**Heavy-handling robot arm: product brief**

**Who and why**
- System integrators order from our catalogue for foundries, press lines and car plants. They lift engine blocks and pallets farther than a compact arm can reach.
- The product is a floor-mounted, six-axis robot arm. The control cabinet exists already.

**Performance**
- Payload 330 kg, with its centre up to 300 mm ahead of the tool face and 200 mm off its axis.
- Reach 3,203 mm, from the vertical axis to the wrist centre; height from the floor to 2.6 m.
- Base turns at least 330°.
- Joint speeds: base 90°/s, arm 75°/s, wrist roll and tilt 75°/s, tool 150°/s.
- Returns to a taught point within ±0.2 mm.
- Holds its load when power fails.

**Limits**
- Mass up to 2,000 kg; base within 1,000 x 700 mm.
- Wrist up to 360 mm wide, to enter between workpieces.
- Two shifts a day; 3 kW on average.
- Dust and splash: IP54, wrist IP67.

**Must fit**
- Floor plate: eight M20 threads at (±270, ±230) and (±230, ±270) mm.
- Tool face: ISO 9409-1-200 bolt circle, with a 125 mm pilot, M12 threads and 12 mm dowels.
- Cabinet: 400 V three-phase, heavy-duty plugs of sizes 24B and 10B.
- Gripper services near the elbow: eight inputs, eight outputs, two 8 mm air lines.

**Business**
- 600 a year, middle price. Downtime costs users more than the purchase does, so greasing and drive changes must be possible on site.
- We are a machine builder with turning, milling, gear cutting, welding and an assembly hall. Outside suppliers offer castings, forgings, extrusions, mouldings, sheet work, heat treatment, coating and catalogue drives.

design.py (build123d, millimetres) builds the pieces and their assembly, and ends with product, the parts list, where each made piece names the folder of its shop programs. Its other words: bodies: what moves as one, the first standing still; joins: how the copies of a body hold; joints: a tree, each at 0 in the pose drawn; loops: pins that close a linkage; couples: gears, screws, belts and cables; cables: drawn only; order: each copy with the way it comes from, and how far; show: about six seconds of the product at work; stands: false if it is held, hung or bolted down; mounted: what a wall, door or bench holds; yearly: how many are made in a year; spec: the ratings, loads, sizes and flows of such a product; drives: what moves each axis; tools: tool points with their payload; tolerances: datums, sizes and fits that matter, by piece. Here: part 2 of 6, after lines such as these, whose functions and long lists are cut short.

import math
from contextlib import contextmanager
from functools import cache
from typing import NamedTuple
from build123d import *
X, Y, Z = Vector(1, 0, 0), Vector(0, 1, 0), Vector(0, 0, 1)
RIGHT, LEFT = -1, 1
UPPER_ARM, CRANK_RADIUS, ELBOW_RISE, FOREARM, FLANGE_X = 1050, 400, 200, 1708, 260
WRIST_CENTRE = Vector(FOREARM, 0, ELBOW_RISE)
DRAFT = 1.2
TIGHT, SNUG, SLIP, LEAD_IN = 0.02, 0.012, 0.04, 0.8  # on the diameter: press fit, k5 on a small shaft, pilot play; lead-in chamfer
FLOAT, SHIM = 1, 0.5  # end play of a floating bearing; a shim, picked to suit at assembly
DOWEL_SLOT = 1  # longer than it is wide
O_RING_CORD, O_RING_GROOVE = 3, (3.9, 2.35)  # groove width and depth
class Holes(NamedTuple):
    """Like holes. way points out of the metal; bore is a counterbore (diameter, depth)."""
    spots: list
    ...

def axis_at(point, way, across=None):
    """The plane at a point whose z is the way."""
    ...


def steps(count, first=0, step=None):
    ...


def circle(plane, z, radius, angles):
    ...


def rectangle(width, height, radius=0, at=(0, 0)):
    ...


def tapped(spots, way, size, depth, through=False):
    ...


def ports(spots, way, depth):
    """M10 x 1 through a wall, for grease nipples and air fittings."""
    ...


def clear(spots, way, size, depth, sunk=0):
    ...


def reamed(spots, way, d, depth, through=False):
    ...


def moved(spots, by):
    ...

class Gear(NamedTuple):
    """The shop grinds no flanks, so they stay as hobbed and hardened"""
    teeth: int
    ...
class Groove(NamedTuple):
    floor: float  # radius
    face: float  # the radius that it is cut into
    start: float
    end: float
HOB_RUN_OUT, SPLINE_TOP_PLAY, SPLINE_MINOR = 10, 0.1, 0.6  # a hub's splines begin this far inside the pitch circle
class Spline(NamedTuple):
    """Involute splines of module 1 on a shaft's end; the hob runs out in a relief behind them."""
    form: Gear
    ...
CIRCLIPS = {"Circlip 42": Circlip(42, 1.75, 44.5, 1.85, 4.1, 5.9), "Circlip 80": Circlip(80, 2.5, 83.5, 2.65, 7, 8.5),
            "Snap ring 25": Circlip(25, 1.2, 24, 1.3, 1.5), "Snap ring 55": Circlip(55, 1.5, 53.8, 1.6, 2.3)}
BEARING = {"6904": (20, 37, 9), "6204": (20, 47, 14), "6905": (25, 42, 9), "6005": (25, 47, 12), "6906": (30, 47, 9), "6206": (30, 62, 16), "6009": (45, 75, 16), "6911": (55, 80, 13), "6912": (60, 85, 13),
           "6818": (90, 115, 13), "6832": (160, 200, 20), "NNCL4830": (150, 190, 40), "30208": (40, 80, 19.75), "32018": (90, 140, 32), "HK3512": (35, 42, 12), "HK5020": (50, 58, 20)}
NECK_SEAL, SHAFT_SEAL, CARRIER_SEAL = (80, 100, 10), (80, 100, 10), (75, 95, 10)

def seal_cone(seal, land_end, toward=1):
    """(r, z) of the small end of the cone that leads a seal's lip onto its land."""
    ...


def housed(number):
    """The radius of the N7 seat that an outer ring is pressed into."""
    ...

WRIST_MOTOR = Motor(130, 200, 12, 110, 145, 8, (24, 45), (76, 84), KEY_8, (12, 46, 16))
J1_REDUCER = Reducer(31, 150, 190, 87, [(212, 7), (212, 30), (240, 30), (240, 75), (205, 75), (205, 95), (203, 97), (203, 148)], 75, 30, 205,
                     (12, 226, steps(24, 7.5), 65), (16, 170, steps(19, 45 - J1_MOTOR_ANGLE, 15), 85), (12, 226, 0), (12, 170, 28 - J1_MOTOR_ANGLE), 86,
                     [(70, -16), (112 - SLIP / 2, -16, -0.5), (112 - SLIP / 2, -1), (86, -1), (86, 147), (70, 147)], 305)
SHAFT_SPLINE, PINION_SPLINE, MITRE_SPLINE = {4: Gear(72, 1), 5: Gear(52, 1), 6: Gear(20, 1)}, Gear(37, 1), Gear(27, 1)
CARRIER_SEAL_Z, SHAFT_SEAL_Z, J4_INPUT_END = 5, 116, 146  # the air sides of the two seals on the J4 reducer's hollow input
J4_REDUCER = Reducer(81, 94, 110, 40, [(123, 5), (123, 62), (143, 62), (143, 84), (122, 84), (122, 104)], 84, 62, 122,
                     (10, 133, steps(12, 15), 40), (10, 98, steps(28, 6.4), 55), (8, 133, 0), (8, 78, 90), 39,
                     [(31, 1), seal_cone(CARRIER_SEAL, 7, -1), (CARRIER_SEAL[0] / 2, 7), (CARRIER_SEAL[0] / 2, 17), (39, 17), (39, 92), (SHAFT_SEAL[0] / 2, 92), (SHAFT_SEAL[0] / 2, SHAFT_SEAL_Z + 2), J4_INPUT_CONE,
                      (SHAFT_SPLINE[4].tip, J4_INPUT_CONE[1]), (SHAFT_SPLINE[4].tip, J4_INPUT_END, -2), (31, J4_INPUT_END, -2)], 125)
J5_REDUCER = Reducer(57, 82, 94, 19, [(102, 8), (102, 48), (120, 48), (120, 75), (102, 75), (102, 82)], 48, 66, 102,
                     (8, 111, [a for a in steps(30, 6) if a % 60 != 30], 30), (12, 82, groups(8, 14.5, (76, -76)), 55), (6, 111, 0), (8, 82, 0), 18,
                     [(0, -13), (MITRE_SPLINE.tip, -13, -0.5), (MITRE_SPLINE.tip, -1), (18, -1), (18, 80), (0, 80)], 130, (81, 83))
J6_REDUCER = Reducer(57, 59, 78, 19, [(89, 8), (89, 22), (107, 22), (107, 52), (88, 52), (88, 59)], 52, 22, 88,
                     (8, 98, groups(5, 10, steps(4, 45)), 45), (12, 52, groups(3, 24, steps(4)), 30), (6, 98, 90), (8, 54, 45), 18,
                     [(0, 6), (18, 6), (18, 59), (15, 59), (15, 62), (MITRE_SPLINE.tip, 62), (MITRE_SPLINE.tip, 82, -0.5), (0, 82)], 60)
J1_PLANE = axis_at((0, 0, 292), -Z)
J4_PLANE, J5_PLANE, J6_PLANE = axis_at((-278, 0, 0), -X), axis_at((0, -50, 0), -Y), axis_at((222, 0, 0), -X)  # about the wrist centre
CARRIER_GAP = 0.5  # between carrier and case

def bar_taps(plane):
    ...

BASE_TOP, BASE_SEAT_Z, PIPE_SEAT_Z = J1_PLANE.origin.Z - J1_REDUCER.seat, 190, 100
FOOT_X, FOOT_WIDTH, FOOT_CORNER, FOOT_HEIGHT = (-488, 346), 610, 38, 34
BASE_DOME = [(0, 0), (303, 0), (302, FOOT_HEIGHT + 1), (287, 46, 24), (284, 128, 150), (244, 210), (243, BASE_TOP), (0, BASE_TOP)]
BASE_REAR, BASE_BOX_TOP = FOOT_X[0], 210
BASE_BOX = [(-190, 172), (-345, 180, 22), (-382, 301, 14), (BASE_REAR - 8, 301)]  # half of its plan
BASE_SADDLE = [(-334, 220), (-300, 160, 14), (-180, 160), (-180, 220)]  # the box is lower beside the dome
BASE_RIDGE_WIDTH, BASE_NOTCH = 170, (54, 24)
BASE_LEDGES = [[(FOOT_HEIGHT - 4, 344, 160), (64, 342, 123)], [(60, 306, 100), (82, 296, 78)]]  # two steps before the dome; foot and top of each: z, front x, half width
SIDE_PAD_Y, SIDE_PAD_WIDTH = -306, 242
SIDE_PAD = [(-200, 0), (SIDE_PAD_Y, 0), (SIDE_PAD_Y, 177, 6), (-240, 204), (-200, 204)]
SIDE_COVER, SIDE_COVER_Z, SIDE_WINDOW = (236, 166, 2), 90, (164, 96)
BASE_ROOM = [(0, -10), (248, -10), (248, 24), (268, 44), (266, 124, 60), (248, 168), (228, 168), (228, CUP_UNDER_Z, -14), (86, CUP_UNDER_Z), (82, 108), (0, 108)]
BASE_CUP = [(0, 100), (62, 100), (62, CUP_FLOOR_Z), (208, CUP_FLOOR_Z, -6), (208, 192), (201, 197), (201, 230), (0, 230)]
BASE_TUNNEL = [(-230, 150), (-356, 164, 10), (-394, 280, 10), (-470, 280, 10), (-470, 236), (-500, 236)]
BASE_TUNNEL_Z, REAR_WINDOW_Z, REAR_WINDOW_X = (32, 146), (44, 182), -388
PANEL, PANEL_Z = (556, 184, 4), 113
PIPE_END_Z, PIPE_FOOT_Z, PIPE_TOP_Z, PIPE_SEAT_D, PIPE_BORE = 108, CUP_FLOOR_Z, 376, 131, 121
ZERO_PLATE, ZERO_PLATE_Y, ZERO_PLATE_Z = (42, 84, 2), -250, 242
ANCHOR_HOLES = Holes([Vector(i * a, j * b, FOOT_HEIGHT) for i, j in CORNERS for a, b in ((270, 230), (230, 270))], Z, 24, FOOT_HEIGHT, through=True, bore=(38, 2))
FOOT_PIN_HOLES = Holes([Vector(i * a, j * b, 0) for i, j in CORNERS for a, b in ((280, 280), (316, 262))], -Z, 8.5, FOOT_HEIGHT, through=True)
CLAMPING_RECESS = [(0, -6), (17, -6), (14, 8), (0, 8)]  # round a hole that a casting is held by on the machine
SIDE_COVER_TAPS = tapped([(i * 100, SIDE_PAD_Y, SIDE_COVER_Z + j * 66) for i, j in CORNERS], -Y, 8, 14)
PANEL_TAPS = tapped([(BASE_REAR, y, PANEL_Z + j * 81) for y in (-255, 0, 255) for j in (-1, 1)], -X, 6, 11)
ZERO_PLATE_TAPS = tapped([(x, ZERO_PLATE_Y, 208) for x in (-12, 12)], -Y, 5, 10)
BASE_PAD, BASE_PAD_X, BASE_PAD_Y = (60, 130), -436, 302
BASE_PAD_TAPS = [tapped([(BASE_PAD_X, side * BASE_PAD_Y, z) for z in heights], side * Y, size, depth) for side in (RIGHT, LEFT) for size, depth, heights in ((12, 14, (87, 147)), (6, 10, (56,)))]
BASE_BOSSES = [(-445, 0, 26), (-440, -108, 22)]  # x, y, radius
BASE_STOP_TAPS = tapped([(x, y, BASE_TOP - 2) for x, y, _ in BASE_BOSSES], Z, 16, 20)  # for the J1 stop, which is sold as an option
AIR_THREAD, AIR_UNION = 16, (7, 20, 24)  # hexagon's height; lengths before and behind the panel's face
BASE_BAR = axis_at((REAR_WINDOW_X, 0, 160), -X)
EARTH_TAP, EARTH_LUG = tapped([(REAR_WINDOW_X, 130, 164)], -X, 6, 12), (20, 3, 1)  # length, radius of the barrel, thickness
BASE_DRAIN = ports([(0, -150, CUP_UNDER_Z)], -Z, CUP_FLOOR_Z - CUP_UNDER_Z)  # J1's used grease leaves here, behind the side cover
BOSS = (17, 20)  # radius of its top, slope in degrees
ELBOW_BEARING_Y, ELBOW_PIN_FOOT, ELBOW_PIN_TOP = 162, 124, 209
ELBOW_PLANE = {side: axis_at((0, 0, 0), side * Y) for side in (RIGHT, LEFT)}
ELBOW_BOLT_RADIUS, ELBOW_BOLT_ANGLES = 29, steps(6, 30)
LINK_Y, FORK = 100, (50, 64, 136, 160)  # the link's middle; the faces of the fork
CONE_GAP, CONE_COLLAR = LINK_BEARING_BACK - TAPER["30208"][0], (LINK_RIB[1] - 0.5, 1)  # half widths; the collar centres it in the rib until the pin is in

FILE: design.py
CONE_SPACER_PROFILE = [(20.1, -CONE_GAP, -0.5), (25, -CONE_GAP), (25, -CONE_COLLAR[1]), (CONE_COLLAR[0], -CONE_COLLAR[1], -0.3), (*CONE_COLLAR, -0.3), (25, CONE_COLLAR[1]), (25, CONE_GAP),
                       (20.1, CONE_GAP, -0.5)]  # graded by 0.02 to 0.4 over this length and picked for 0 to 0.05 of play, so that the pin's screw clamps through it

# ---------------------------------------------------------------- forearm: about the elbow, x along it
TUBE_RADIUS, FOREARM_WALL = 85, 9
CASE_FACE_X, MOTOR_PLATE_THICKNESS, BULKHEAD_X, BULKHEAD_BORE = -150, 22, (-58, -36), 48
FOREARM_ROWS = [  # x, half width at the axis, top, half width low down, bottom, fullness below
    (-136, 120, 316, 130, 40, 4), (-45, 116, 314, 134, 12, 4), (20, 110, 304, 136, 0, 4), (72, 103, 296, 134, 8, 3.8),
    (120, 97, 292, 122, 44, 3.3), (175, 91, 289, 106, 76, 2.7), (250, 87, 287, 91, 103, 2.2), (340, 84, 284, 84, 116, 2)]
FOREARM_ROOM_ROWS = [(BULKHEAD_X[1], 104, 302, 112, 110, 3), (110, 88, 283, 98, 113, 2.7), (256, 77, 277, 78, 120, 2)]
NOSE_X = FOREARM + J4_PLANE.origin.X - J4_REDUCER.seat
FLARE = [(0, 250), (TUBE_RADIUS, 250), (TUBE_RADIUS, 1236, 90), (146, 1312, -3), (146, NOSE_X), (0, NOSE_X)]  # the tube, and its flare to the reducer
SPIGOT_DEPTH, SHAFT_GUIDE, SHAFT_GUIDE_X = {4: 48, 6: 8}, 42, (1264, 1274)  # a web with a bore of this radius holds the drive shafts up while the wrist is off
FLARE_ROOM = [(0, 240), (TUBE_RADIUS - FOREARM_WALL, 240), (TUBE_RADIUS - FOREARM_WALL, 1246), (90, SHAFT_GUIDE_X[0], 3), (SHAFT_GUIDE - 3, SHAFT_GUIDE_X[0]), (SHAFT_GUIDE - 3, SHAFT_GUIDE_X[1]), (98, SHAFT_GUIDE_X[1]),
              (117, 1296), (117, NOSE_X + 20), (0, NOSE_X + 20)]
NOSE_LUG, NOSE_LUG_X, NOSE_LUG_Z, ZERO_MARK = (34, 116), 1323, 52, (24, 4, 2)  # J4 is zeroed by this groove: length, width, depth
CASE_FOOT = [(120, 120, 14), (50, 102, 14)]  # (y, z); these outlines are left halves
CASE_FLANGE, MOTOR_PLATE = [(28, 372, 10), (169, 231, 10), (169, 169, 10), *CASE_FOOT], [(19, 381, 6), (183, 217, 6), (183, 183, 6), *CASE_FOOT]
CASE_GABLE = [(0, 380, 50), (-106, 264, 10), (-100, 236), (100, 236), (106, 264, 10)]  # over the J5 pinion
CASE_SWELLING = [(100, 254), (141, 220, 16), (141, 178, 16), (108, 140)]  # round the J4 and J6 pinions
CASE_STEPS = [(-42, 14, 10), (-84, 7, 5), (-125, 6, 4)]  # swelling, gable and flange: front x, round of the edge there, blend at the foot
PINION = {axis: Gear(teeth, backlash=0.08) for axis, teeth in ((4, 24), (5, 24), (6, 30))}
MOTOR_CIRCLE = 100
SHAFT_GEAR = {axis: Gear(2 * MOTOR_CIRCLE // pinion.module - pinion.teeth, backlash=0.12) for axis, pinion in PINION.items()}
PINION_AT = {4: Vector(0, -MOTOR_CIRCLE, ELBOW_RISE), 5: Vector(0, 0, ELBOW_RISE + MOTOR_CIRCLE), 6: Vector(0, MOTOR_CIRCLE, ELBOW_RISE)}
PINION_ROOM = {4: (32, -62), 5: (32, -93), 6: (35, -62)}  # radius, front x
GEAR_SUMP, GEAR_SUMP_X = rectangle(212, 70, 20, (0, 145)), (-126, -60)
GEAR_ROOM_RADIUS, PINION_WAY_RADIUS = 84, {axis: pinion.tip + 4 for axis, pinion in PINION.items()}
BULKHEAD_BOSS = [(BULKHEAD_BORE, BULKHEAD_X[1] - 1), (72, BULKHEAD_X[1] - 1), (64, -27), (BULKHEAD_BORE, -27)]  # round the seal
MOTOR_FACE_X = CASE_FACE_X - MOTOR_PLATE_THICKNESS
WRIST_MOTOR_PLANE = {axis: Plane(origin=p + X * MOTOR_FACE_X, x_dir=(0, -1, -1) if axis < 6 else (0, -1, 1), z_dir=X) for axis, p in PINION_AT.items()}
FOREARM_EAR = (85, 88, 132)  # radius, inner and outer y
ARCH = [(-140, 60, 35), (-90, 92, 50), (50, 98, 120), (150, 70), (150, -110), (-140, -110)]
TAIL_Y, TAIL_Z, TAIL_ROOT, TAIL_END, TAIL_WALL, TAIL_FORK_Y = (-118, 156), (-42, 74), -60, -296, 13, 46
TAIL_COVER, TAIL_COVER_AT, TAIL_HAND_HOLE = (130, 76, 1.5), Vector(-214, -60, -54), (90, 56, 14)
TAIL_DUCT = [(TAIL_Y[0], -58, 3), (-103, -58), (-100, TAIL_COVER_AT.Z), (-18, TAIL_COVER_AT.Z), (TAIL_FORK_Y, TAIL_Z[0]), (TAIL_FORK_Y, TAIL_Z[1]), (TAIL_Y[0], TAIL_Z[1], 4)]  # (y, z); the harness runs in it
TAIL_DUCT_ROOM = [(-104, -42, 6), (-18, -42), (TAIL_FORK_Y, -30, 6), (TAIL_FORK_Y, TAIL_Z[1] - TAIL_WALL, 6), (-104, TAIL_Z[1] - TAIL_WALL, 6)]
TAIL_CHEEKS = [(68, -288, (TAIL_FORK_Y, FORK[1])), (56, -340, (FORK[1], TAIL_Y[1]))]  # the link's fork: radius of the end, the x where its lower edge levels out, from and to y
TAIL_WAIST = [(-50, 170), (-230, 170), (-230, TAIL_Y[1]), (-190, TAIL_Y[1], 40), (-120, 130, 40), (-50, 128)]  # the upper arm's left ear passes here
TAIL_LINK_ROOM = [(-480, FORK[1]), (-100, FORK[1]), (-100, 114), (-125, 114, 20), (-195, FORK[2], 20), (-480, FORK[2])]
TAIL_HAUNCH, TAIL_HAUNCH_Y = [(-310, 63), (-124, -63), (-90, -63), (-90, 63)], (FOREARM_EAR[1], 140)  # carries the link's pull into the left ear
TAIL_SLOT, TAIL_SLOT_AT = (60, 96, 14), (-246, -11)  # the motors' cables leave here
PIVOT_CAP, PIVOT_PLANE = (57, 8), axis_at((-CRANK_RADIUS, TAIL_FORK_Y, 0), -Y)  # radius, thickness; it covers the head of the link's upper pin
PIVOT_CAP_TAPS = tapped(circle(PIVOT_PLANE, 0, 43, steps(4, 45)), -Y, 6, 10)
BOX_X, BOX_Y, BOX_Z, BOX_SHEET = (-410, -296), (-133, -27), (-66, 92), 2.5
BOX_FRAME_X, BOX_SCREW_X, BOX_WINDOW, BOX_WINDOW_AT = (-314, -294), -305, (60, 76, 14), (-68, 8)
TAIL_BOSSES, TAIL_BOSS_HEIGHT = [(-200, 36), (-270, 36)], 5
TOP_PADS, TOP_PAD_Z, TOP_PAD = (300, 470, 640, 755, 925, 1095), 300, (64, 24, 34)  # x; height; length, width, slope
REAR_PAD, REAR_PADS = (88, 30), [(-20, 318), (42, 318)]
SIDE_PAD_SIZE, SIDE_PAD_AT, SIDE_PAD_FACE, PAD_BLEND = (80, 28), (39, 174), 121, 4
FOREARM_NOSE_PLANE = Plane(origin=J4_PLANE.origin + WRIST_CENTRE, x_dir=J4_PLANE.x_dir, z_dir=J4_PLANE.z_dir)
NOSE_TAPS = J4_REDUCER.case_taps(FOREARM_NOSE_PLANE, 20)
MOTOR_PLATE_BOLTS = [(CASE_FACE_X, side * y, z) for side in (RIGHT, LEFT) for y, z in ((70, 270), (160, 225), (25, 360), (125, 140), (40, 114))]
MOTOR_PLATE_PINS = [(CASE_FACE_X, side * 160, 175) for side in (RIGHT, LEFT)]
CASE_TAPS, CASE_PINS = tapped(MOTOR_PLATE_BOLTS, -X, 8, 12), reamed(MOTOR_PLATE_PINS, -X, 8, 11)
TOP_PAD_TAPS = tapped([(x, y, TOP_PAD_Z) for x in TOP_PADS for y in (-20, 20)], Z, 10, 14)
REAR_PAD_TAPS = tapped([(x, y, z) for x, z in REAR_PADS[1:] for y in (-28, 28)], Z, 10, 15)
SIDE_PAD_TAPS = [tapped([(SIDE_PAD_AT[0] + k * 25, side * SIDE_PAD_FACE, SIDE_PAD_AT[1]) for k in (-1, 1)], side * Y, 10, 10) for side in (RIGHT, LEFT)]
TAIL_BOSS_TAPS = [tapped([(x, y + side * TAIL_BOSS_HEIGHT, z) for x, z in TAIL_BOSSES], side * Y, 12, 19 if side == RIGHT else 14, side == RIGHT) for y, side in zip(TAIL_Y, (RIGHT, LEFT))]
ELBOW_TAPS = [tapped(circle(ELBOW_PLANE[side], ELBOW_PIN_FOOT, ELBOW_BOLT_RADIUS, ELBOW_BOLT_ANGLES), side * Y, 16, 23) for side in (RIGHT, LEFT)]
EAR_BORES = reamed([Y * FOREARM_EAR[2]], Y, 24, 2 * FOREARM_EAR[2], True)  # through both ears in one pass: every seat is machined from this datum
BOX_SIDE_TAPS = tapped([(BOX_SCREW_X, BOX_Y[0], z) for z in (-52, 78)], -Y, 6, 12)
BOX_TOP_TAPS = [tapped([(BOX_SCREW_X, y, z) for y in (-111, -40)], side * Z, 6, 12) for z, side in ((BOX_Z[0] + BOX_SHEET, -1), (BOX_Z[1] - BOX_SHEET, 1))]
TAIL_COVER_TAPS = tapped([TAIL_COVER_AT + X * k * (TAIL_COVER[0] / 2 - 8) for k in (-1, 1)], -Z, 5, TAIL_DUCT_ROOM[0][1] - TAIL_COVER_AT.Z, True)
COLLAR_PLUG = (12, 1.5, 12, 17, 3, 6)  # DIN 908: thread, pitch, length; the collar's diameter and height; key
CASE_GREASE_TAPS = [tapped([at], way, COLLAR_PLUG[0], depth, True)._replace(fine=COLLAR_PLUG[1]) for at, way, depth in (((-138, 0, 376), Z, 45), ((-101, -106, 270), -Y, 72))]  # in and out
FLANGE_RIM_TAPS = [tapped([(CASE_FACE_X + 6, side * CASE_FLANGE[1][0], ELBOW_RISE)], side * Y, 5, 8) for side in (RIGHT, LEFT)]
PLATE_EDGE_TAPS = [tapped([(CASE_FACE_X - 6, side * MOTOR_PLATE[1][0], ELBOW_RISE + z) for z in (-11, 11)], side * Y, 4, 6) for side in (RIGHT, LEFT)]
NOSE_LUG_TAPS = tapped([(NOSE_LUG_X, y, NOSE_LUG_Z) for y in (-42, 42)], -Z, 6, 10)
BOX_PLATE_THICKNESS, BOX_BEND = 4, 2.5
BOX_SOCKETS = [axis_at((x, BOX_Y[0] - BOX_PLATE_THICKNESS, 16), -Y) for x in (-338, -384)]
BOX_AIR_HOLES = clear([(BOX_X[0], -56, z) for z in (-10, 26)], -X, AIR_THREAD, BOX_SHEET)
TAIL_BAR = axis_at((-214, -30, 74), Z, Y)


# ---------------------------------------------------------------- wrist drive
class Bevel(NamedTuple):
    """A catalogue bevel gear with a splined bore; places are from its apex."""
    gear: Gear
    mate: Gear
    face: float
    front: float
    hub: float  # diameter
    back: float  # of its shim
    spline: Gear
    shaft: float  # the bore of its shim
    seats: tuple = ()  # plain bores: radius, from, to


NEEDLE_Z, NEEDLE_END = 49, 49 + BEARING["HK3512"][2]  # the mitre shaft's front bearing, in the bevel pinion
BEVEL_PINION = Bevel(Gear(24, 3), Gear(36, 3), 15, 48, BEARING["HK5020"][0], 96, PINION_SPLINE, 40, ((housed("HK3512"), 48, NEEDLE_END), (20, 75, 96)))
BEVEL_GEAR = Bevel(BEVEL_PINION.mate, BEVEL_PINION.gear, 15, 36.5, 44, 49, MITRE_SPLINE, 30)
MITRE = Bevel(Gear(16, 4), Gear(16, 4), 15, 23.5, 40, 47, MITRE_SPLINE, 30, ((15, 34, 47),))
IDLER, GEAR_FACE = Gear(29, backlash=0.07), 16
GEAR_X = {6: -146, 5: -126, 4: -100}  # the rear faces of the teeth, from the elbow
# Each gear's bearing and seal stand in the next larger gear, the last in the bulkhead; the seals keep the gears' grease out of the forearm and the tubes
GEAR_BEARING = {4: ("6818", BULKHEAD_X[0]), 5: ("6912", GEAR_X[4]), 6: ("6906", GEAR_X[5])}
GEAR_SEAL = {4: (90, 110, 12), 5: (60, 75, 8), 6: (30, 42, 7)}
GEAR_BEARING_END = {axis: x + BEARING[number][2] for axis, (number, x) in GEAR_BEARING.items()}
GEAR_SEAL_X = {axis: x + 1 + GEAR_SEAL[axis][2] for axis, x in GEAR_BEARING_END.items()}  # their air sides
GEAR_JOURNAL = {axis: ((BEARING[number][0] + SNUG) / 2, x - GEAR_X[axis], GEAR_SEAL_X[axis] + 2 - GEAR_X[axis]) for axis, (number, x) in GEAR_BEARING.items()}  # for bearing and seal: radius, from, to
GEAR_CONE = {axis: seal_cone(seal, GEAR_JOURNAL[axis][2]) for axis, seal in GEAR_SEAL.items()}
GEAR_SPLINE_LENGTH, GEAR_RUN_OUT = 20, 18
GEAR_SPLINE = {axis: Spline(form, GEAR_CONE[axis][1] + GEAR_RUN_OUT + GEAR_SPLINE_LENGTH, -GEAR_SPLINE_LENGTH, GEAR_RUN_OUT) for axis, form in SHAFT_SPLINE.items()}
TAIL_JOURNAL = ((BEARING["6904"][0] + SNUG) / 2, -13, -4)  # the J6 gear's, in the motor plate
TAIL_SEAT = (BEARING["6904"][1] / 2, BEARING["6904"][2] + FLOAT)  # radius and depth; the three shafts float back until that bearing's outer ring meets its shoulder
GEAR_HUB = {4: [(49, GEAR_FACE), (49, 42)], 5: [(33, GEAR_FACE), (33, 26)], 6: [(20, GEAR_FACE), (17, 18), (17, 20)]}  # (r, z), z from the rear face of the teeth
GEAR_BORE = {4: 31.5, 5: 19}
GEAR_SEATS = {axis: [(housed(GEAR_BEARING[axis + 1][0]), 0, GEAR_BEARING_END[axis + 1] - GEAR_X[axis]), ((GEAR_SEAL[axis + 1][1] - TIGHT) / 2, GEAR_BEARING_END[axis + 1] - GEAR_X[axis], GEAR_SEAL_X[axis + 1] - GEAR_X[axis])]
              for axis in GEAR_BORE}  # of the next bearing and seal: radius, from, to
GEAR_INSIDE = {axis: [(GEAR_BORE[axis], GEAR_SPLINE[axis].end), (GEAR_BORE[axis], seal[2]), seal[::2], (*seal[:2], -0.5), ring[::2], (*ring[:2], -LEAD_IN)] for axis, (ring, seal) in GEAR_SEATS.items()}
GEAR_INSIDE[6] = [(0, GEAR_SPLINE[6].end), (0, TAIL_JOURNAL[1]), (*TAIL_JOURNAL[:2], -0.5), TAIL_JOURNAL[::2], (13.5, TAIL_JOURNAL[2]), (13.5, -2), (20, 0)]
# A drive shaft is a tube with a short sleeve, broached right through, welded on each end. The rear one is bonded on its gear; the front one slides on the wrist's splines
SHAFT = {4: (75, 70), 5: (55, 50), 6: (30, 25)}  # outside, bore
SLEEVE = {4: (82, 76), 5: (60, 54.6), 6: (35, 25)}  # outside, and the mouth of its funnel
SLEEVE_SPLINES, SLEEVE_SOCKET, SLEEVE_PLAY = 40, 16, 0.1
SLEEVE_X = {axis: (GEAR_X[axis] + GEAR_CONE[axis][1], FOREARM - short) for axis, short in ((4, 406), (5, 298), (6, 335))}  # their mouths; in front they go on by 18, 22 and 32, after the J4 reducer's spigot by 40
SHAFT_X = {axis: (rear + SLEEVE_SPLINES, front - SLEEVE_SPLINES) for axis, (rear, front) in SLEEVE_X.items()}
PINION_TEETH = {axis: (x - MOTOR_FACE_X - 1, x - MOTOR_FACE_X + GEAR_FACE + 1) for axis, x in GEAR_X.items()}  # from the motor's face
PINION_END = {axis: max(end, WRIST_MOTOR.shaft[1] + 1) for axis, (start, end) in PINION_TEETH.items()}
PINION_SCREW, PINION_STEM = {4: 65, 5: 35, 6: 20}, 21
PINION_WASHER = (9, 32, 4)
MOTOR_PLATE_HOLES = clear(moved(MOTOR_PLATE_BOLTS, -X * MOTOR_PLATE_THICKNESS), -X, 8, MOTOR_PLATE_THICKNESS, 11.5)
MOTOR_PLATE_PIN_HOLES = reamed(MOTOR_PLATE_PINS, X, 8, 11)
WRIST_MOTOR_TAPS = tapped([p for plane in WRIST_MOTOR_PLANE.values() for p in WRIST_MOTOR.bolts(plane)], -X, WRIST_MOTOR.screw, 15)  # blind, so that no grease passes
CROSS_X = 4 * IDLER.radius  # the second cross shaft, ahead of J5
SPUR_Y, IDLER_BEARING_Y = (88, 108), 110

# The wrist's own two input shafts, from its centre backward. Each has a needle bearing at its gear, and a ball bearing that locates it at the rear
MITRE_END = Spline(MITRE_SPLINE, MITRE.front + 0.5, 9)
MITRE_JOURNAL, MITRE_TAP = (MITRE.shaft + SNUG) / 2, tapped([Z * MITRE_END.end], -Z, 8, 18)
MITRE_NOSE = [(0, MITRE_END.end), (MITRE_SPLINE.tip, MITRE_END.end, -0.5), (MITRE_SPLINE.tip, MITRE_END.shoulder), (MITRE_JOURNAL, MITRE_END.shoulder)]
INPUT_BEARING = {5: ("6911", 256), 6: ("6905", 297)}
INPUT_CLIP_Z = {axis: z + BEARING[number][2] for axis, (number, z) in INPUT_BEARING.items()}

# A seal round the first and another between the two keep the wrist's grease out of the tubes
WRIST_SEAL, WRIST_SEAL_Z = {5: (55, 70, 8), 6: (25, 42, 7)}, {5: 249, 6: 319}  # their air sides
PINION_END_SPLINE, INPUT_SPLINE = Spline(PINION_SPLINE, 63, 12), {5: Spline(SHAFT_SPLINE[5], WRIST_SEAL_Z[6] + 1, -26), 6: Spline(SHAFT_SPLINE[6], 367, -32)}
INPUT_JOURNAL = {axis: ((BEARING[number][0] + SNUG) / 2, z, end) for (axis, (number, z)), end in zip(INPUT_BEARING.items(), (INPUT_SPLINE[5].shoulder, WRIST_SEAL_Z[6] + 2))}
PINION_JOURNAL, RACEWAY = ((BEVEL_PINION.shaft + SNUG) / 2, PINION_END_SPLINE.shoulder, BEVEL_PINION.back), (BEARING["HK3512"][0] / 2, MITRE.back, NEEDLE_END + 1)
PINION_LAND, MITRE_SHANK = (WRIST_SEAL[5][0] / 2, WRIST_SEAL_Z[5] - 12, WRIST_SEAL_Z[5] + 2), 14
PINION_SHAFT_SEAT = (housed("6905"), INPUT_BEARING[6][1], INPUT_SPLINE[5].end)
PINION_SHAFT_PROFILE = [(14.5, PINION_END_SPLINE.end, -LEAD_IN), (PINION_SPLINE.tip, PINION_END_SPLINE.end, -1), (PINION_SPLINE.tip, PINION_JOURNAL[1]), PINION_JOURNAL[:2], PINION_JOURNAL[::2], (25, PINION_JOURNAL[2]),
                        (25, PINION_LAND[1] - 7), PINION_LAND[:2], PINION_LAND[::2], (30, PINION_LAND[2]), (30, INPUT_JOURNAL[5][1]), INPUT_JOURNAL[5][:2], INPUT_JOURNAL[5][::2],
                        (SHAFT_SPLINE[5].tip, INPUT_JOURNAL[5][2]), (SHAFT_SPLINE[5].tip, INPUT_SPLINE[5].end, -2),
                        (*PINION_SHAFT_SEAT[::2], -LEAD_IN), PINION_SHAFT_SEAT[:2], (19, PINION_SHAFT_SEAT[1]), (19, PINION_SHAFT_SEAT[1] - 1), (14.5, PINION_SHAFT_SEAT[1] - 1)]
PINION_SHAFT_GROOVES = [CIRCLIPS["Snap ring 55"].groove(INPUT_CLIP_Z[5]), CIRCLIPS["Circlip 42"].groove(INPUT_CLIP_Z[6])]
MITRE_SHAFT_PROFILE = [*MITRE_NOSE, (MITRE_JOURNAL, MITRE.back), (*RACEWAY[:2], -0.5), (*RACEWAY[::2], -LEAD_IN), (MITRE_SHANK, RACEWAY[2]), (MITRE_SHANK, INPUT_JOURNAL[6][1]), INPUT_JOURNAL[6][:2], INPUT_JOURNAL[6][::2],
                       seal_cone(WRIST_SEAL[6], INPUT_JOURNAL[6][2]), (SHAFT_SPLINE[6].tip, INPUT_SPLINE[6].shoulder), (SHAFT_SPLINE[6].tip, INPUT_SPLINE[6].end, -6), (0, INPUT_SPLINE[6].end)]  # its point picks up the J6 sleeve
MITRE_SHAFT_GROOVE = CIRCLIPS["Snap ring 25"].groove(INPUT_CLIP_Z[6])

# ---------------------------------------------------------------- wrist: about its centre
NECK_REAR, NECK_FACE, NECK_SEAT_RADIUS = -281, -240, 87
NECK_FLANGE = [(0, NECK_REAR), (123, NECK_REAR), (123, -256, -3), (108, NECK_FACE), (NECK_SEAT_RADIUS, NECK_FACE), (NECK_SEAT_RADIUS, NECK_FACE + 6), (70, NECK_FACE + 9), (0, NECK_FACE + 11)]
NECK_ROWS = [(-240, -78, 78, 77, 2), (-200, -73, 73, 69, 2.1), (-165, -67, 66, 58, 2.5), (-128, -53, 59, 54, 2.6), (-70, -52, 54, 53, 2.6), (-20, -50, 52, 53, 2.6)]  # x, right y, left y, half height, fullness
NECK_HEAD = [(0, -54), (104, -54), (104, -20), (96, -14), (66, -12), (62, 60, -3), (0, 60)]  # (r, y)
NECK_HEAD_ROOM = [(0, -70), (59, -70), (59, -24), (46, -14), (44, 40), (44, 90), (0, 90)]
NECK_ROOM = [(0, -300), (38, -300), (38, -190), (45, -182), (45, -20), (0, -20)]
NECK_PLATE, NECK_PLATE_X, NECK_PLATE_Z = (56, 44, 1.5), -152, 55
NECK_PAD, NECK_PAD_X, NECK_PAD_Y = (84, 24), -262, -126
NECK_HOLES = J4_REDUCER.carrier_holes(J4_PLANE, NECK_FACE - J4_PLANE.origin.X)
NECK_J5_HOLES = J5_REDUCER.carrier_holes(J5_PLANE, 38, 3)
NECK_PAD_TAPS = tapped([(NECK_PAD_X, NECK_PAD_Y, z) for z in (-30, 30)], -Y, 8, 10)
NECK_MARK_TAPS = [tapped([(-266, y, -NECK_FLANGE[1][0]) for y in (-6, 6)], -Z, 4, 6),  # for the zero marks of J4 and J5
                  *[tapped([way * NECK_HEAD[1][0] - Y * 30], way, 4, 6) for way in circle(Plane.XZ, 0, 1, (-69, -58))]]
CARTRIDGE_RADIUS, CARTRIDGE_POCKET, CARTRIDGE_SEAT_END, CARTRIDGE_NEEDLE_Z, CARTRIDGE_O_RING_Z = 42, (57, 28), -183, 62, 225
CARTRIDGE_NOSE, CARTRIDGE_FACE = CARTRIDGE_NEEDLE_Z - 2, -J4_PLANE.origin.X - CARTRIDGE_POCKET[1]  # from the wrist's centre backward, like its shafts
CARTRIDGE_REAR = -J4_PLANE.origin.X - 1  # it is screwed to the pocket's floor, and stays clear of the J4 reducer
CARTRIDGE_SEATS = [(housed("HK5020"), CARTRIDGE_NEEDLE_Z + BEARING["HK5020"][2]), (BEARING["6911"][1] / 2, INPUT_BEARING[5][1]), (WRIST_SEAL[5][1] / 2, WRIST_SEAL_Z[5] - WRIST_SEAL[5][2])]  # radius, floor
CARTRIDGE_PROFILE = [(27, CARTRIDGE_SEATS[0][1]), CARTRIDGE_SEATS[0], (CARTRIDGE_SEATS[0][0], CARTRIDGE_NOSE, -LEAD_IN), (37, CARTRIDGE_NOSE, -LEAD_IN), (37, 180), (CARTRIDGE_RADIUS - SLIP / 2, 190),
                     (CARTRIDGE_RADIUS - SLIP / 2, CARTRIDGE_FACE), (CARTRIDGE_POCKET[0] - 0.2, CARTRIDGE_FACE), (CARTRIDGE_POCKET[0] - 0.2, CARTRIDGE_REAR, -LEAD_IN),
                     (CARTRIDGE_SEATS[1][0], CARTRIDGE_REAR, -LEAD_IN), CARTRIDGE_SEATS[1], (CARTRIDGE_SEATS[2][0], CARTRIDGE_SEATS[1][1], -LEAD_IN), CARTRIDGE_SEATS[2], (29, CARTRIDGE_SEATS[2][1]), (29, 228), (27, 224)]
CARTRIDGE_O_RING = Groove(CARTRIDGE_RADIUS - O_RING_GROOVE[1], CARTRIDGE_RADIUS, CARTRIDGE_O_RING_Z - O_RING_GROOVE[0] / 2, CARTRIDGE_O_RING_Z + O_RING_GROOVE[0] / 2)
CARTRIDGE_BOLTS = 49.5, steps(6, 30)  # radius, angles
CARTRIDGE_HOLES = clear(circle(Plane.XY, CARTRIDGE_REAR, *CARTRIDGE_BOLTS), Z, 5, CARTRIDGE_REAR - CARTRIDGE_FACE, 6)
CARTRIDGE_TAPS = tapped(circle(axis_at((0, 0, 0), -X), CARTRIDGE_FACE, *CARTRIDGE_BOLTS), -X, 5, 12)
CARTRIDGE_GROOVE = CIRCLIPS["Circlip 80"].groove(INPUT_CLIP_Z[5])
HOUSING_RING, HOUSING_RING_Y, HOUSING_SIDE_Y = 125, (-98, -56), 62
HOUSING_FLANGE_X = (155, J6_PLANE.origin.X - J6_REDUCER.seat)
HOUSING_FLANGE = [(-97, -66, 6), (-84, -84, 6), (-30, -92), (60, -92), (84, -92, 6), (104, -72, 6), (104, 72, 6), (84, 92, 6), (60, 92), (-30, 92), (-84, 84, 6), (-97, 66, 6)]  # (y, z)
HOUSING_ARM = [(20, -122), (120, -84, 120), (160, -80), (160, 80), (120, 84, 120), (20, 122)]  # (x, z)
HOUSING_BLOCK = [(67, 0, 30), (127, -76, 20), (160, -80), (160, 80), (127, 76, 20)]  # the neck swings past its slopes
HOUSING_CLEARANCE = [(0, -56), (107, -56), (107, -10), (94, 0), (68, 0), (68, 70), (0, 70)]  # (r, y), the neck's room
HOUSING_CHAMBER, MITRE_ROOM = 39, (36.1, 10)  # radius; radius and y
HOUSING_BOSS = [(0, 2), (36, 2), (44, 30, 20), (44, HOUSING_SIDE_Y), (0, HOUSING_SIDE_Y)]  # the wall round that room
HOUSING_SUMP, HOUSING_SUMP_Y = rectangle(28, 92, 12, (135, 0)), (-78, -14)
# The seal plate closes the J4 reducer on the bench, and lengthens its spigot; z is from the carrier's face
SEAL_PLATE_Z, SEAL_PLATE_O_RING_Z = (J4_REDUCER.length, J4_REDUCER.case[-1][1], 124), 99.5  # its pilot's end, its face, its back
SEAL_PLATE_PROFILE = [(SHAFT_SEAL[1] / 2, SEAL_PLATE_Z[0], -LEAD_IN), (J4_REDUCER.bore - SLIP / 2, SEAL_PLATE_Z[0], -LEAD_IN), (J4_REDUCER.bore - SLIP / 2, SEAL_PLATE_Z[1]), (J4_REDUCER.spigot - 0.1, SEAL_PLATE_Z[1]),
                      (J4_REDUCER.spigot - 0.1, SEAL_PLATE_Z[2], -1.5), (43, SEAL_PLATE_Z[2]), (43, SHAFT_SEAL_Z), (SHAFT_SEAL[1] / 2, SHAFT_SEAL_Z)]
SEAL_PLATE_O_RING = Groove(J4_REDUCER.bore - O_RING_GROOVE[1], J4_REDUCER.bore, SEAL_PLATE_O_RING_Z - O_RING_GROOVE[0] / 2, SEAL_PLATE_O_RING_Z + O_RING_GROOVE[0] / 2)
SEAL_PLATE_TAPS = tapped(circle(Plane.XY, SEAL_PLATE_Z[1], (J4_REDUCER.bore + J4_REDUCER.spigot) / 2, steps(8, 22.5)), Z, 5, 12)
SEAL_PLATE_HOLES = clear(moved(SEAL_PLATE_TAPS.spots, Z * (SEAL_PLATE_Z[2] - SEAL_PLATE_Z[1])), Z, 5, SEAL_PLATE_Z[2] - SEAL_PLATE_Z[1])
HOUSING_J5_TAPS = J5_REDUCER.case_taps(J5_PLANE, 16)
COVER_ANGLES, COVER_FACE, COVER_SEAT, COVER_O_RING_Z = steps(6, 30), -176, -150, 78.5
COVER_RIM = J5_PLANE.origin.Y - 75
HOUSING_COVER_TAPS = tapped(circle(J5_PLANE, J5_REDUCER.seat, J5_REDUCER.case_bolts[1], COVER_ANGLES), -Y, 8, 16)
HOUSING_J6_TAPS = J6_REDUCER.case_taps(J6_PLANE, 18)
HOUSING_PAD_TAPS = tapped([(145, HOUSING_RING_Y[0], z) for z in (-52, 52)], -Y, 10, 12)
ROUND_COVER_PROFILE = [(0, -COVER_FACE), (90, -COVER_FACE, 14), (116, 165, 14), (120, -COVER_RIM), (102 + SLIP / 2, -COVER_RIM, -LEAD_IN), (102 + SLIP / 2, 134), (99, 134), (95.5, 147), (95, 160, 10), (82, 168, 10), (0, 168)]
ROUND_COVER_HOLES = Holes(circle(Plane.XY, -COVER_FACE, J5_REDUCER.case_bolts[1], COVER_ANGLES), Z, 9, COVER_RIM - COVER_FACE, through=True, bore=(22, COVER_SEAT - COVER_FACE))
ROUND_COVER_TAP = ports([(0, 0, -COVER_FACE)], Z, 8)
COVER_BOSS, COVER_BOSS_TOPS = (19, 30), circle(Plane.XY, 172, 101.5, COVER_ANGLES)
ROUND_COVER_RIM_TAP = tapped([(108, 0, 170)], Z, 5, 12)._replace(bore=(8, 4))
GEAR_CASE = [(-66, -66, 60), (154, -66, 10), (154, 66, 10), (-66, 66, 60)]  # (x, z)
GEAR_CASE_ROOM = [(-46, -46, 42), (149, -46, 12), (149, 46, 12), (-46, 46, 42)]
GEAR_CASE_Y, GEAR_CASE_FLOOR, GEAR_COVER_Y, SHAFT_WAY_RADIUS = (HOUSING_SIDE_Y, 112), 85, 130, 27
BEARING_BOSS, CROSS_BEARING_END = 36, MITRE.back + BEARING["6206"][2]  # the case reaches into neck and housing with a bearing behind each mitre gear
BOSS_O_RING, BOSS_GROOVE = (69, 2), Groove(34.5, BEARING_BOSS, 52, 54.7)  # it seals the boss in the housing
SEAL_RING_PROFILE = [(BEARING_BOSS - TIGHT, MITRE.back), (NECK_SEAL[0] / 2, MITRE.back, -1.5), (NECK_SEAL[0] / 2, HOUSING_SIDE_Y), (BEARING_BOSS - TIGHT, HOUSING_SIDE_Y, -LEAD_IN)]  # the neck's seal runs on it
GEAR_CASE_BOLTS = [(x, HOUSING_SIDE_Y, side * 56) for side in (-1, 1) for x in (143, 123)]
GEAR_CASE_PINS = [(146, HOUSING_SIDE_Y, side * 36) for side in (-1, 1)]
HOUSING_CASE_TAPS, HOUSING_CASE_PINS = tapped(GEAR_CASE_BOLTS, Y, 8, 17), reamed(GEAR_CASE_PINS, Y, 8, 11)
GEAR_CASE_HOLES = clear(moved(GEAR_CASE_BOLTS, Y * (GEAR_CASE_Y[1] - HOUSING_SIDE_Y)), Y, 8, GEAR_CASE_Y[1] - HOUSING_SIDE_Y, 10)
GEAR_CASE_PIN_HOLES = reamed(GEAR_CASE_PINS, -Y, 8, 11)
GEAR_COVER_BOLTS = [(x, GEAR_CASE_Y[1], side * z) for side in (-1, 1) for x, z in ((-52, 22), (-12, 55), (48, 56), (102, 56))]
GEAR_COVER_PINS = [(x, GEAR_CASE_Y[1], z) for x, z in ((20, 56), (76, -56))]
GEAR_CASE_TAPS, GEAR_CASE_TOP_PINS = tapped(GEAR_COVER_BOLTS, Y, 6, 13), reamed(GEAR_COVER_PINS, Y, 6, 8.5)
GEAR_COVER_HOLES = clear(moved(GEAR_COVER_BOLTS, Y * (GEAR_COVER_Y - GEAR_CASE_Y[1])), Y, 6, GEAR_COVER_Y - GEAR_CASE_Y[1], 4)
GEAR_COVER_PIN_HOLES = reamed(GEAR_COVER_PINS, -Y, 6, 8.5)
GEAR_COVER_TAP = ports([(82, GEAR_COVER_Y, 34)], Y, GEAR_COVER_Y - GEAR_CASE_Y[1])
CROSS_JOURNALS = [(MITRE_JOURNAL, MITRE_END.shoulder, CROSS_BEARING_END), ((BEARING["6005"][0] + SNUG) / 2, GEAR_CASE_Y[1], 123.5)]  # radius, from, to
CROSS_SHAFT_PROFILE = [*MITRE_NOSE, CROSS_JOURNALS[0][::2], (18.5, CROSS_BEARING_END), (18.5, SPUR_Y[0]), (IDLER.tip, SPUR_Y[0]), (IDLER.tip, SPUR_Y[1]), (15.5, SPUR_Y[1]), (15.5, GEAR_CASE_Y[1]),
                       CROSS_JOURNALS[1][:2], (*CROSS_JOURNALS[1][::2], -0.5), (0, CROSS_JOURNALS[1][2])]
IDLER_JOURNALS = [((BEARING["6204"][0] + SNUG) / 2, *ends) for ends in ((71.5, GEAR_CASE_FLOOR), (IDLER_BEARING_Y, 123.5))]
IDLER_PROFILE = [(0, IDLER_JOURNALS[0][1]), (*IDLER_JOURNALS[0][:2], -0.5), IDLER_JOURNALS[0][::2], (13, GEAR_CASE_FLOOR), (13, SPUR_Y[0]), (IDLER.tip, SPUR_Y[0]), (IDLER.tip, SPUR_Y[1]), (13, SPUR_Y[1]),
                 (13, IDLER_BEARING_Y), IDLER_JOURNALS[1][:2], (*IDLER_JOURNALS[1][::2], -0.5), (0, IDLER_JOURNALS[1][2])]
IDLER_SEAT_END = IDLER_BEARING_Y + BEARING["6204"][2] + FLOAT / 2  # the idler floats by this much between case and cover

# Tool flange after ISO 9409-1-200: bolt circle 200, M12, dowels 12, pilot 125, outside 250
FLANGE_SEAT, FLANGE_RECESS = J6_PLANE.origin.X, 250
FLANGE_PROFILE = [(0, FLANGE_SEAT), (J6_REDUCER.bore - CARRIER_GAP + SLIP / 2, FLANGE_SEAT), (J6_REDUCER.bore - CARRIER_GAP + SLIP / 2, 217, -LEAD_IN), (100, 217, -1), (103, 232), (125, 246), (125, FLANGE_X, -1), (62.5, FLANGE_X, -LEAD_IN), (62.5, FLANGE_RECESS), (0, FLANGE_RECESS)]
FLANGE_PLANE = axis_at((0, 0, FLANGE_SEAT), -Z)
FLANGE_HOLES = J6_REDUCER.carrier_holes(FLANGE_PLANE, FLANGE_RECESS - FLANGE_SEAT, 13)
FLANGE_GREASE_TAP = ports([Z * FLANGE_RECESS], Z, FLANGE_RECESS - FLANGE_SEAT)  # the J6 reducer's used grease leaves here
TOOL_TAPS = tapped(circle(Plane.XY, FLANGE_X, 100, [a for a in steps(12) if a % 180 != 90]), Z, 12, 20)
TOOL_PINS = reamed(circle(Plane.XY, FLANGE_X, 100, (90, 270)), Z, 12, 15)


# ================================================================ features
def corner_runs(points):
    """For each corner (u, v) or (u, v, r): itself, the ends of its chamfer (negative r), or three points on its round."""
    corners, runs = [Vector(*p[:2]) for p in points], []
    for k, p in enumerate(points):
        here, size = corners[k], p[2] if len(p) > 2 else 0
        back, on = (corners[k - 1] - here).normalized(), (corners[(k + 1) % len(points)] - here).normalized()
        half = math.radians(back.get_angle(on)) / 2
        reach = size / math.tan(half) if size > 0 else -size
        crown = [here + (back + on).normalized() * (size / math.sin(half) - size)] if size > 0 else []
        runs.append([here + back * reach, *crown, here + on * reach] if size else [here])
    return runs


def outline(points, plane=Plane.XY):
    """A closed sketch through the corners."""
    runs = corner_runs(points)
    with BuildSketch(plane) as sketch:
        with BuildLine():
            for before, run in zip(runs[-1:] + runs, runs):
                Line(before[-1], run[0])
                if len(run) > 1:
                    (ThreePointArc if len(run) == 3 else Line)(*run)
        make_face()
    return sketch.sketch


def both_halves(half, across=1):
    """An outline from its half, mirrored in u (0) or v (1)."""
    return half + [tuple(-v if k == across else v for k, v in enumerate(p)) for p in reversed(half)]


def side_plane(y):
    return Plane.XZ.offset(-y)


def spun(profile, at=(0, 0, 0), way=Z, mode=Mode.ADD):
    """Revolves an (r, z) profile about the way."""
    axis = axis_at(at, way)
    revolve(outline(profile, Plane(origin=at, x_dir=axis.x_dir, z_dir=-axis.y_dir)), Axis(at, way), mode=mode)


def drum(radius, start, end, at=(0, 0, 0), way=Z, mode=Mode.ADD):
    spun([(0, start), (radius, start), (radius, end), (0, end)], at, way, mode)


def seat(radius, face, floor, at=(0, 0, 0), way=Z):
    """A bore with a lead-in at its face."""
    inward = math.copysign(LEAD_IN, floor - face)
    spun([(0, face), (radius + LEAD_IN, face), (radius, face + inward), (radius, floor), (0, floor)], at, way, Mode.SUBTRACT)


def across_y(points, y0, y1, mode=Mode.ADD):
    extrude(outline(points, side_plane(y0)), y1 - y0, dir=Y, mode=mode)


def across_x(points, x0, x1, mode=Mode.ADD):
    extrude(outline(points, Plane.YZ.offset(x0)), x1 - x0, dir=X, mode=mode)


def upright(points, z0, z1, mode=Mode.ADD):
    extrude(outline(points, Plane.XY.offset(z0)), z1 - z0, dir=Z, mode=mode)


def inset(points, by):
    """The outline with each side moved inward."""
    corners = [Vector(*p[:2]) for p in points]
    turn = math.copysign(1, sum(a.cross(b).Z for a, b in zip(corners, corners[1:] + corners[:1])))
    result = []
    for k, p in enumerate(points):
        a, b = (corners[k] - corners[k - 1]).normalized(), (corners[(k + 1) % len(points)] - corners[k]).normalized()
        q = corners[k] + Z.cross(a + b) * (turn * by / (1 + a.dot(b)))
        size = p[2] if len(p) > 2 else 0
        result.append((q.X, q.Y, max(size - by * math.copysign(1, turn * a.cross(b).Z), 2) if size > 0 else size))
    return result


def drafted(points, plane, *heights, slope=DRAFT, mode=Mode.ADD):
    """An outline on the parting plane, drawn in by the draft toward each height."""
    levels = sorted((0, *heights))
    loft([outline(inset(points, abs(h) * math.tan(math.radians(slope))), plane.offset(h)) for h in levels], ruled=True, mode=mode)


def bosses(tops, way, height, radius=BOSS[0], slope=BOSS[1]):
    """Cast bosses with their tops at the points."""
    for top in tops:
        spun([(0, 0), (radius, 0, 3), (radius + height * math.tan(math.radians(slope)), -height), (0, -height)], top, way)


def pad(size, top, way, across, height, slope, radius=None, mode=Mode.ADD):
    """A cast pad with sloping sides; size is that of its top."""
    face, plane = rectangle(*size, radius or min(size) / 2 - 1), axis_at(top, way, across)
    loft([outline(inset(face, -height * math.tan(math.radians(slope))), plane.offset(-height)), outline(face, plane)], ruled=True, mode=mode)


def blend(part, radius, but=lambda edge: False):
    """Rounds the inside corners that the last feature has left."""
    fillet([edge for edge in part.edges(Select.NEW) if not but(edge)], radius)


def hole_profile(holes):
    r, (wide, sunk) = holes.drill_d / 2, holes.bore
    mouth = [(wide / 2, 0.5), (wide / 2, -sunk), (holes.d / 2, -sunk)] if wide else [(holes.d / 2, 0.5)]
    if holes.through:
        return [(0, 0.5), *mouth, (holes.d / 2, -holes.depth - 0.5), (0, -holes.depth - 0.5)]
    pilot = [(r, -holes.depth), (r, -holes.drill_depth)] if holes.kind == "tapped" else []
    return [(0, 0.5), *mouth, (holes.d / 2, -holes.depth), *pilot, (0, -holes.drill_depth - r / math.tan(math.radians(holes.point / 2)))]


def drill(*patterns):
    """Cuts patterns of holes."""
    for holes in patterns:
        tool = make_ring(tuple(hole_profile(holes)))
        with Locations(*[axis_at(p, holes.way).location for p in holes.spots]):
            add(tool, mode=Mode.SUBTRACT)


def dowel_slot(spot, into, d, depth, centre):
    """It points at the pilot or dowel that centres the piece, so that its own dowel only clocks it."""
    with BuildSketch(axis_at(spot, into, spot - centre)) as slot:
        SlotCenterToCenter(DOWEL_SLOT, d)
    extrude(slot.sketch, depth, mode=Mode.SUBTRACT)


def dowel_pair(holes):
    """A reamed hole and a slot."""
    first, second = holes.spots
    drill(holes._replace(spots=[first]))
    dowel_slot(second, -holes.way, holes.d, holes.depth, first)


@cache
def make_ring(profile):
    with BuildPart() as ring:
        spun(profile)
    return ring.part


def eased(rows, count):
    """Rows at even steps on curves that pass through the given ones without overshooting."""
    rates = [[(v - u) / (b[0] - a[0]) for u, v in zip(a, b)] for a, b in zip(rows, rows[1:])]
    slopes = [rates[0], *([2 * p * q / (p + q) if p * q > 0 else 0 for p, q in zip(a, b)] for a, b in zip(rates, rates[1:])), rates[-1]]
    result = []
    for i in range(count):
        s = rows[0][0] + (rows[-1][0] - rows[0][0]) * i / (count - 1)
        k = max(j for j in range(len(rows) - 1) if rows[j][0] <= s)
        h = rows[k + 1][0] - rows[k][0]
        t = (s - rows[k][0]) / h
        result.append([(1 + 2 * t) * (1 - t) ** 2 * a + t * (1 - t) ** 2 * h * p + t * t * (3 - 2 * t) * b + t * t * (t - 1) * h * q for a, b, p, q in zip(rows[k], rows[k + 1], slopes[k], slopes[k + 1])])
    return result


def smooth_section(x, points):
    with BuildSketch(Plane.YZ.offset(x)) as sketch:
        with BuildLine():
            add(Edge.make_spline([Vector(*p) for p in points], periodic=True, parameters=list(range(len(points) + 1))))
        make_face()
    return sketch.sketch


def full_circle(angle, fullness):
    """A point on the unit superellipse."""
    c, s = math.cos(math.radians(angle)), math.sin(math.radians(angle))
    reach = (abs(c) ** fullness + abs(s) ** fullness) ** (-1 / fullness)
    return c * reach, s * reach


def keyway(key, bore, start, end):
    """The hub's keyway, toward +x."""
    upright(rectangle(bore / 2 + key.h - key.sunk + 0.3, key.w, 0, ((bore / 2 + key.h - key.sunk + 0.3) / 2, 0)), start, end, Mode.SUBTRACT)


def key_seat(key, diameter, z):
    """The shaft's keyway, toward +x."""
    with BuildSketch(Plane.YZ.offset(diameter / 2 - key.sunk)) as slot:
        with Locations((0, z)):
            SlotOverall(key.length, key.w, rotation=90)
    extrude(slot.sketch, key.h, mode=Mode.SUBTRACT)


def flank(gear, teeth):
    """(radius, half angle of the tooth) at root, start, middle and tip of a 20 degree involute."""
    pitch, pressure = teeth * gear.module / 2, math.radians(20)
    base, root, tip = pitch * math.cos(pressure), pitch - 1.25 * gear.module, pitch + gear.module
    involute = lambda a: math.tan(a) - a
    half = lambda r: (math.pi * gear.module / 2 - gear.backlash) / (2 * pitch) + involute(pressure) - involute(math.acos(min(base / r, 1)))
    start = max(base, pitch - gear.module)
    return [(root, half(start) + 0.17 * gear.module / root), (start, half(start)), ((start + tip) / 2, half((start + tip) / 2)), (tip, half(tip))]


def tooth_gap(gear, start, end):
    side = [(r, math.pi / gear.teeth - a) for r, a in flank(gear, gear.teeth)]
    one, other = ([Vector(r * math.cos(a), sign * r * math.sin(a)) for r, a in side] for sign in (1, -1))
    with BuildPart() as gap:
        with BuildSketch(Plane.XY.offset(start)):
            with BuildLine():
                Polyline(one[1], one[0], other[0], other[1])
                ThreePointArc(*one[1:])
                ThreePointArc(*other[1:])
                Polyline(one[3], one[3] + X, other[3] + X, other[3])
            make_face()
        extrude(amount=end - start, dir=Z)
    return gap.part


def cut_teeth(gear, start, end):
    """Spur teeth; the first stands on +x."""
    gap = tooth_gap(gear, start, end)
    with PolarLocations(0, gear.teeth, 180 / gear.teeth):
        add(gap, mode=Mode.SUBTRACT)


def cut_grooves(*grooves, at=(0, 0, 0), way=Z):
    for floor, face, start, end in grooves:
        clear_of = face + math.copysign(0.4, face - floor)
        spun([(floor, start), (clear_of, start), (clear_of, end), (floor, end)], at, way, Mode.SUBTRACT)


def cut_splines(*splines):
    for spline in splines:
        cut_grooves(spline.relief)
        cut_teeth(spline.form, *spline.span)


def hub_flanks(form):
    """Three points on each flank of a splined bore, all the way round."""
    pressure, involute = math.radians(20), lambda a: math.tan(a) - a
    half = lambda r: math.degrees(math.pi / 2 / form.teeth + involute(pressure) - involute(math.acos(form.radius * math.cos(pressure) / r)))
    radii = (form.radius - SPLINE_MINOR, form.radius, form.tip + SPLINE_TOP_PLAY)
    return [[circle(Plane.XY, 0, r, [angle + side * half(r)])[0] for r in radii[::-side]] for angle in steps(form.teeth) for side in (-1, 1)]


def splined_bore(form, start, end):
    flanks = hub_flanks(form)
    with BuildSketch(Plane.XY.offset(start)) as bore:
        with BuildLine():
            for before, points in zip(flanks[-1:] + flanks, flanks):
                Line(before[-1], points[0])
                ThreePointArc(*points)
        make_face()
    extrude(bore.sketch, end - start, dir=Z, mode=Mode.SUBTRACT)


def sheet_outline(points, holes=(), windows=()):
    """A flat blank with round holes (u, v, diameter) and windows."""
    with BuildSketch() as blank:
        add(outline(points))
        for u, v, d in holes:
            with Locations((u, v)):
                Circle(d / 2, mode=Mode.SUBTRACT)
        for window in windows:
            add(outline(window), mode=Mode.SUBTRACT)
    return blank.sketch


# ================================================================ base
@cache
def base_skin():
    with BuildPart() as box:
        drafted(both_halves(BASE_BOX), Plane.XY.offset(FOOT_HEIGHT - 2), BASE_BOX_TOP - FOOT_HEIGHT + 2)
        across_y(BASE_SADDLE, -FOOT_WIDTH / 2, FOOT_WIDTH / 2, Mode.SUBTRACT)
        drafted(rectangle(150, BASE_RIDGE_WIDTH, 12, (-285, 0)), Plane.XY.offset(140), BASE_BOX_TOP - 144, slope=12)
    with BuildPart() as skin:
        drafted(both_halves([(FOOT_X[0] - 8, FOOT_WIDTH / 2), (FOOT_X[1], FOOT_WIDTH / 2, -FOOT_CORNER)]), Plane.XY, FOOT_HEIGHT, slope=3)
        spun(BASE_DOME)
        add(box.part)
        across_x(rectangle(700, 500), BASE_REAR - 20, BASE_REAR, Mode.SUBTRACT)
        across_x(SIDE_PAD, -SIDE_PAD_WIDTH / 2, SIDE_PAD_WIDTH / 2)
        for ledge in BASE_LEDGES:
            loft([outline(both_halves([(200, half), (front, half, 6)]), Plane.XY.offset(z)) for z, front, half in ledge], ruled=True)
        for side in (RIGHT, LEFT):
            pad(BASE_PAD, (BASE_PAD_X, side * BASE_PAD_Y, 112), side * Y, X, 8, 30, 8)
        for x, y, radius in BASE_BOSSES:
            bosses([(x, y, BASE_TOP - 2)], Z, 10, radius)
        across_y(rectangle(ZERO_PLATE[0], 24, 0, (0, BASE_TOP - 13)), ZERO_PLATE_Y, -225)
    return skin.part

@cache
def base_room():
    with BuildPart() as room:
        spun(BASE_ROOM)
        spun(BASE_CUP)
        upright(both_halves(BASE_TUNNEL[:4] + [(-470, 100)]), *BASE_TUNNEL_Z)
        across_x(rectangle(2 * BASE_TUNNEL[-1][1], REAR_WINDOW_Z[1] - REAR_WINDOW_Z[0], 14, (0, PANEL_Z)), BASE_REAR - 12, REAR_WINDOW_X)
        across_y(rectangle(*SIDE_WINDOW, 14, (0, SIDE_COVER_Z - 6)), SIDE_PAD_Y - 12, -235)
        for spot in FOOT_PIN_HOLES.spots:
            spun(CLAMPING_RECESS, spot)
        across_x(rectangle(BASE_NOTCH[0], 2 * BASE_NOTCH[1], 5), 230, FOOT_X[1] + 10)
    return room.part


def make_base():
    with BuildPart() as base:
        add(base_skin())
        add(base_room(), mode=Mode.SUBTRACT)
        seat(J1_REDUCER.spigot, BASE_TOP, BASE_SEAT_Z)
        seat(PIPE_SEAT_D / 2, PIPE_FOOT_Z, PIPE_SEAT_Z)
        drill(J1_REDUCER.case_taps(J1_PLANE, 24), J1_REDUCER.case_pin_hole(J1_PLANE), ANCHOR_HOLES, FOOT_PIN_HOLES)
        drill(SIDE_COVER_TAPS, PANEL_TAPS, ZERO_PLATE_TAPS, *BASE_PAD_TAPS, BASE_STOP_TAPS, BASE_DRAIN, EARTH_TAP, bar_taps(BASE_BAR))
    return base.part
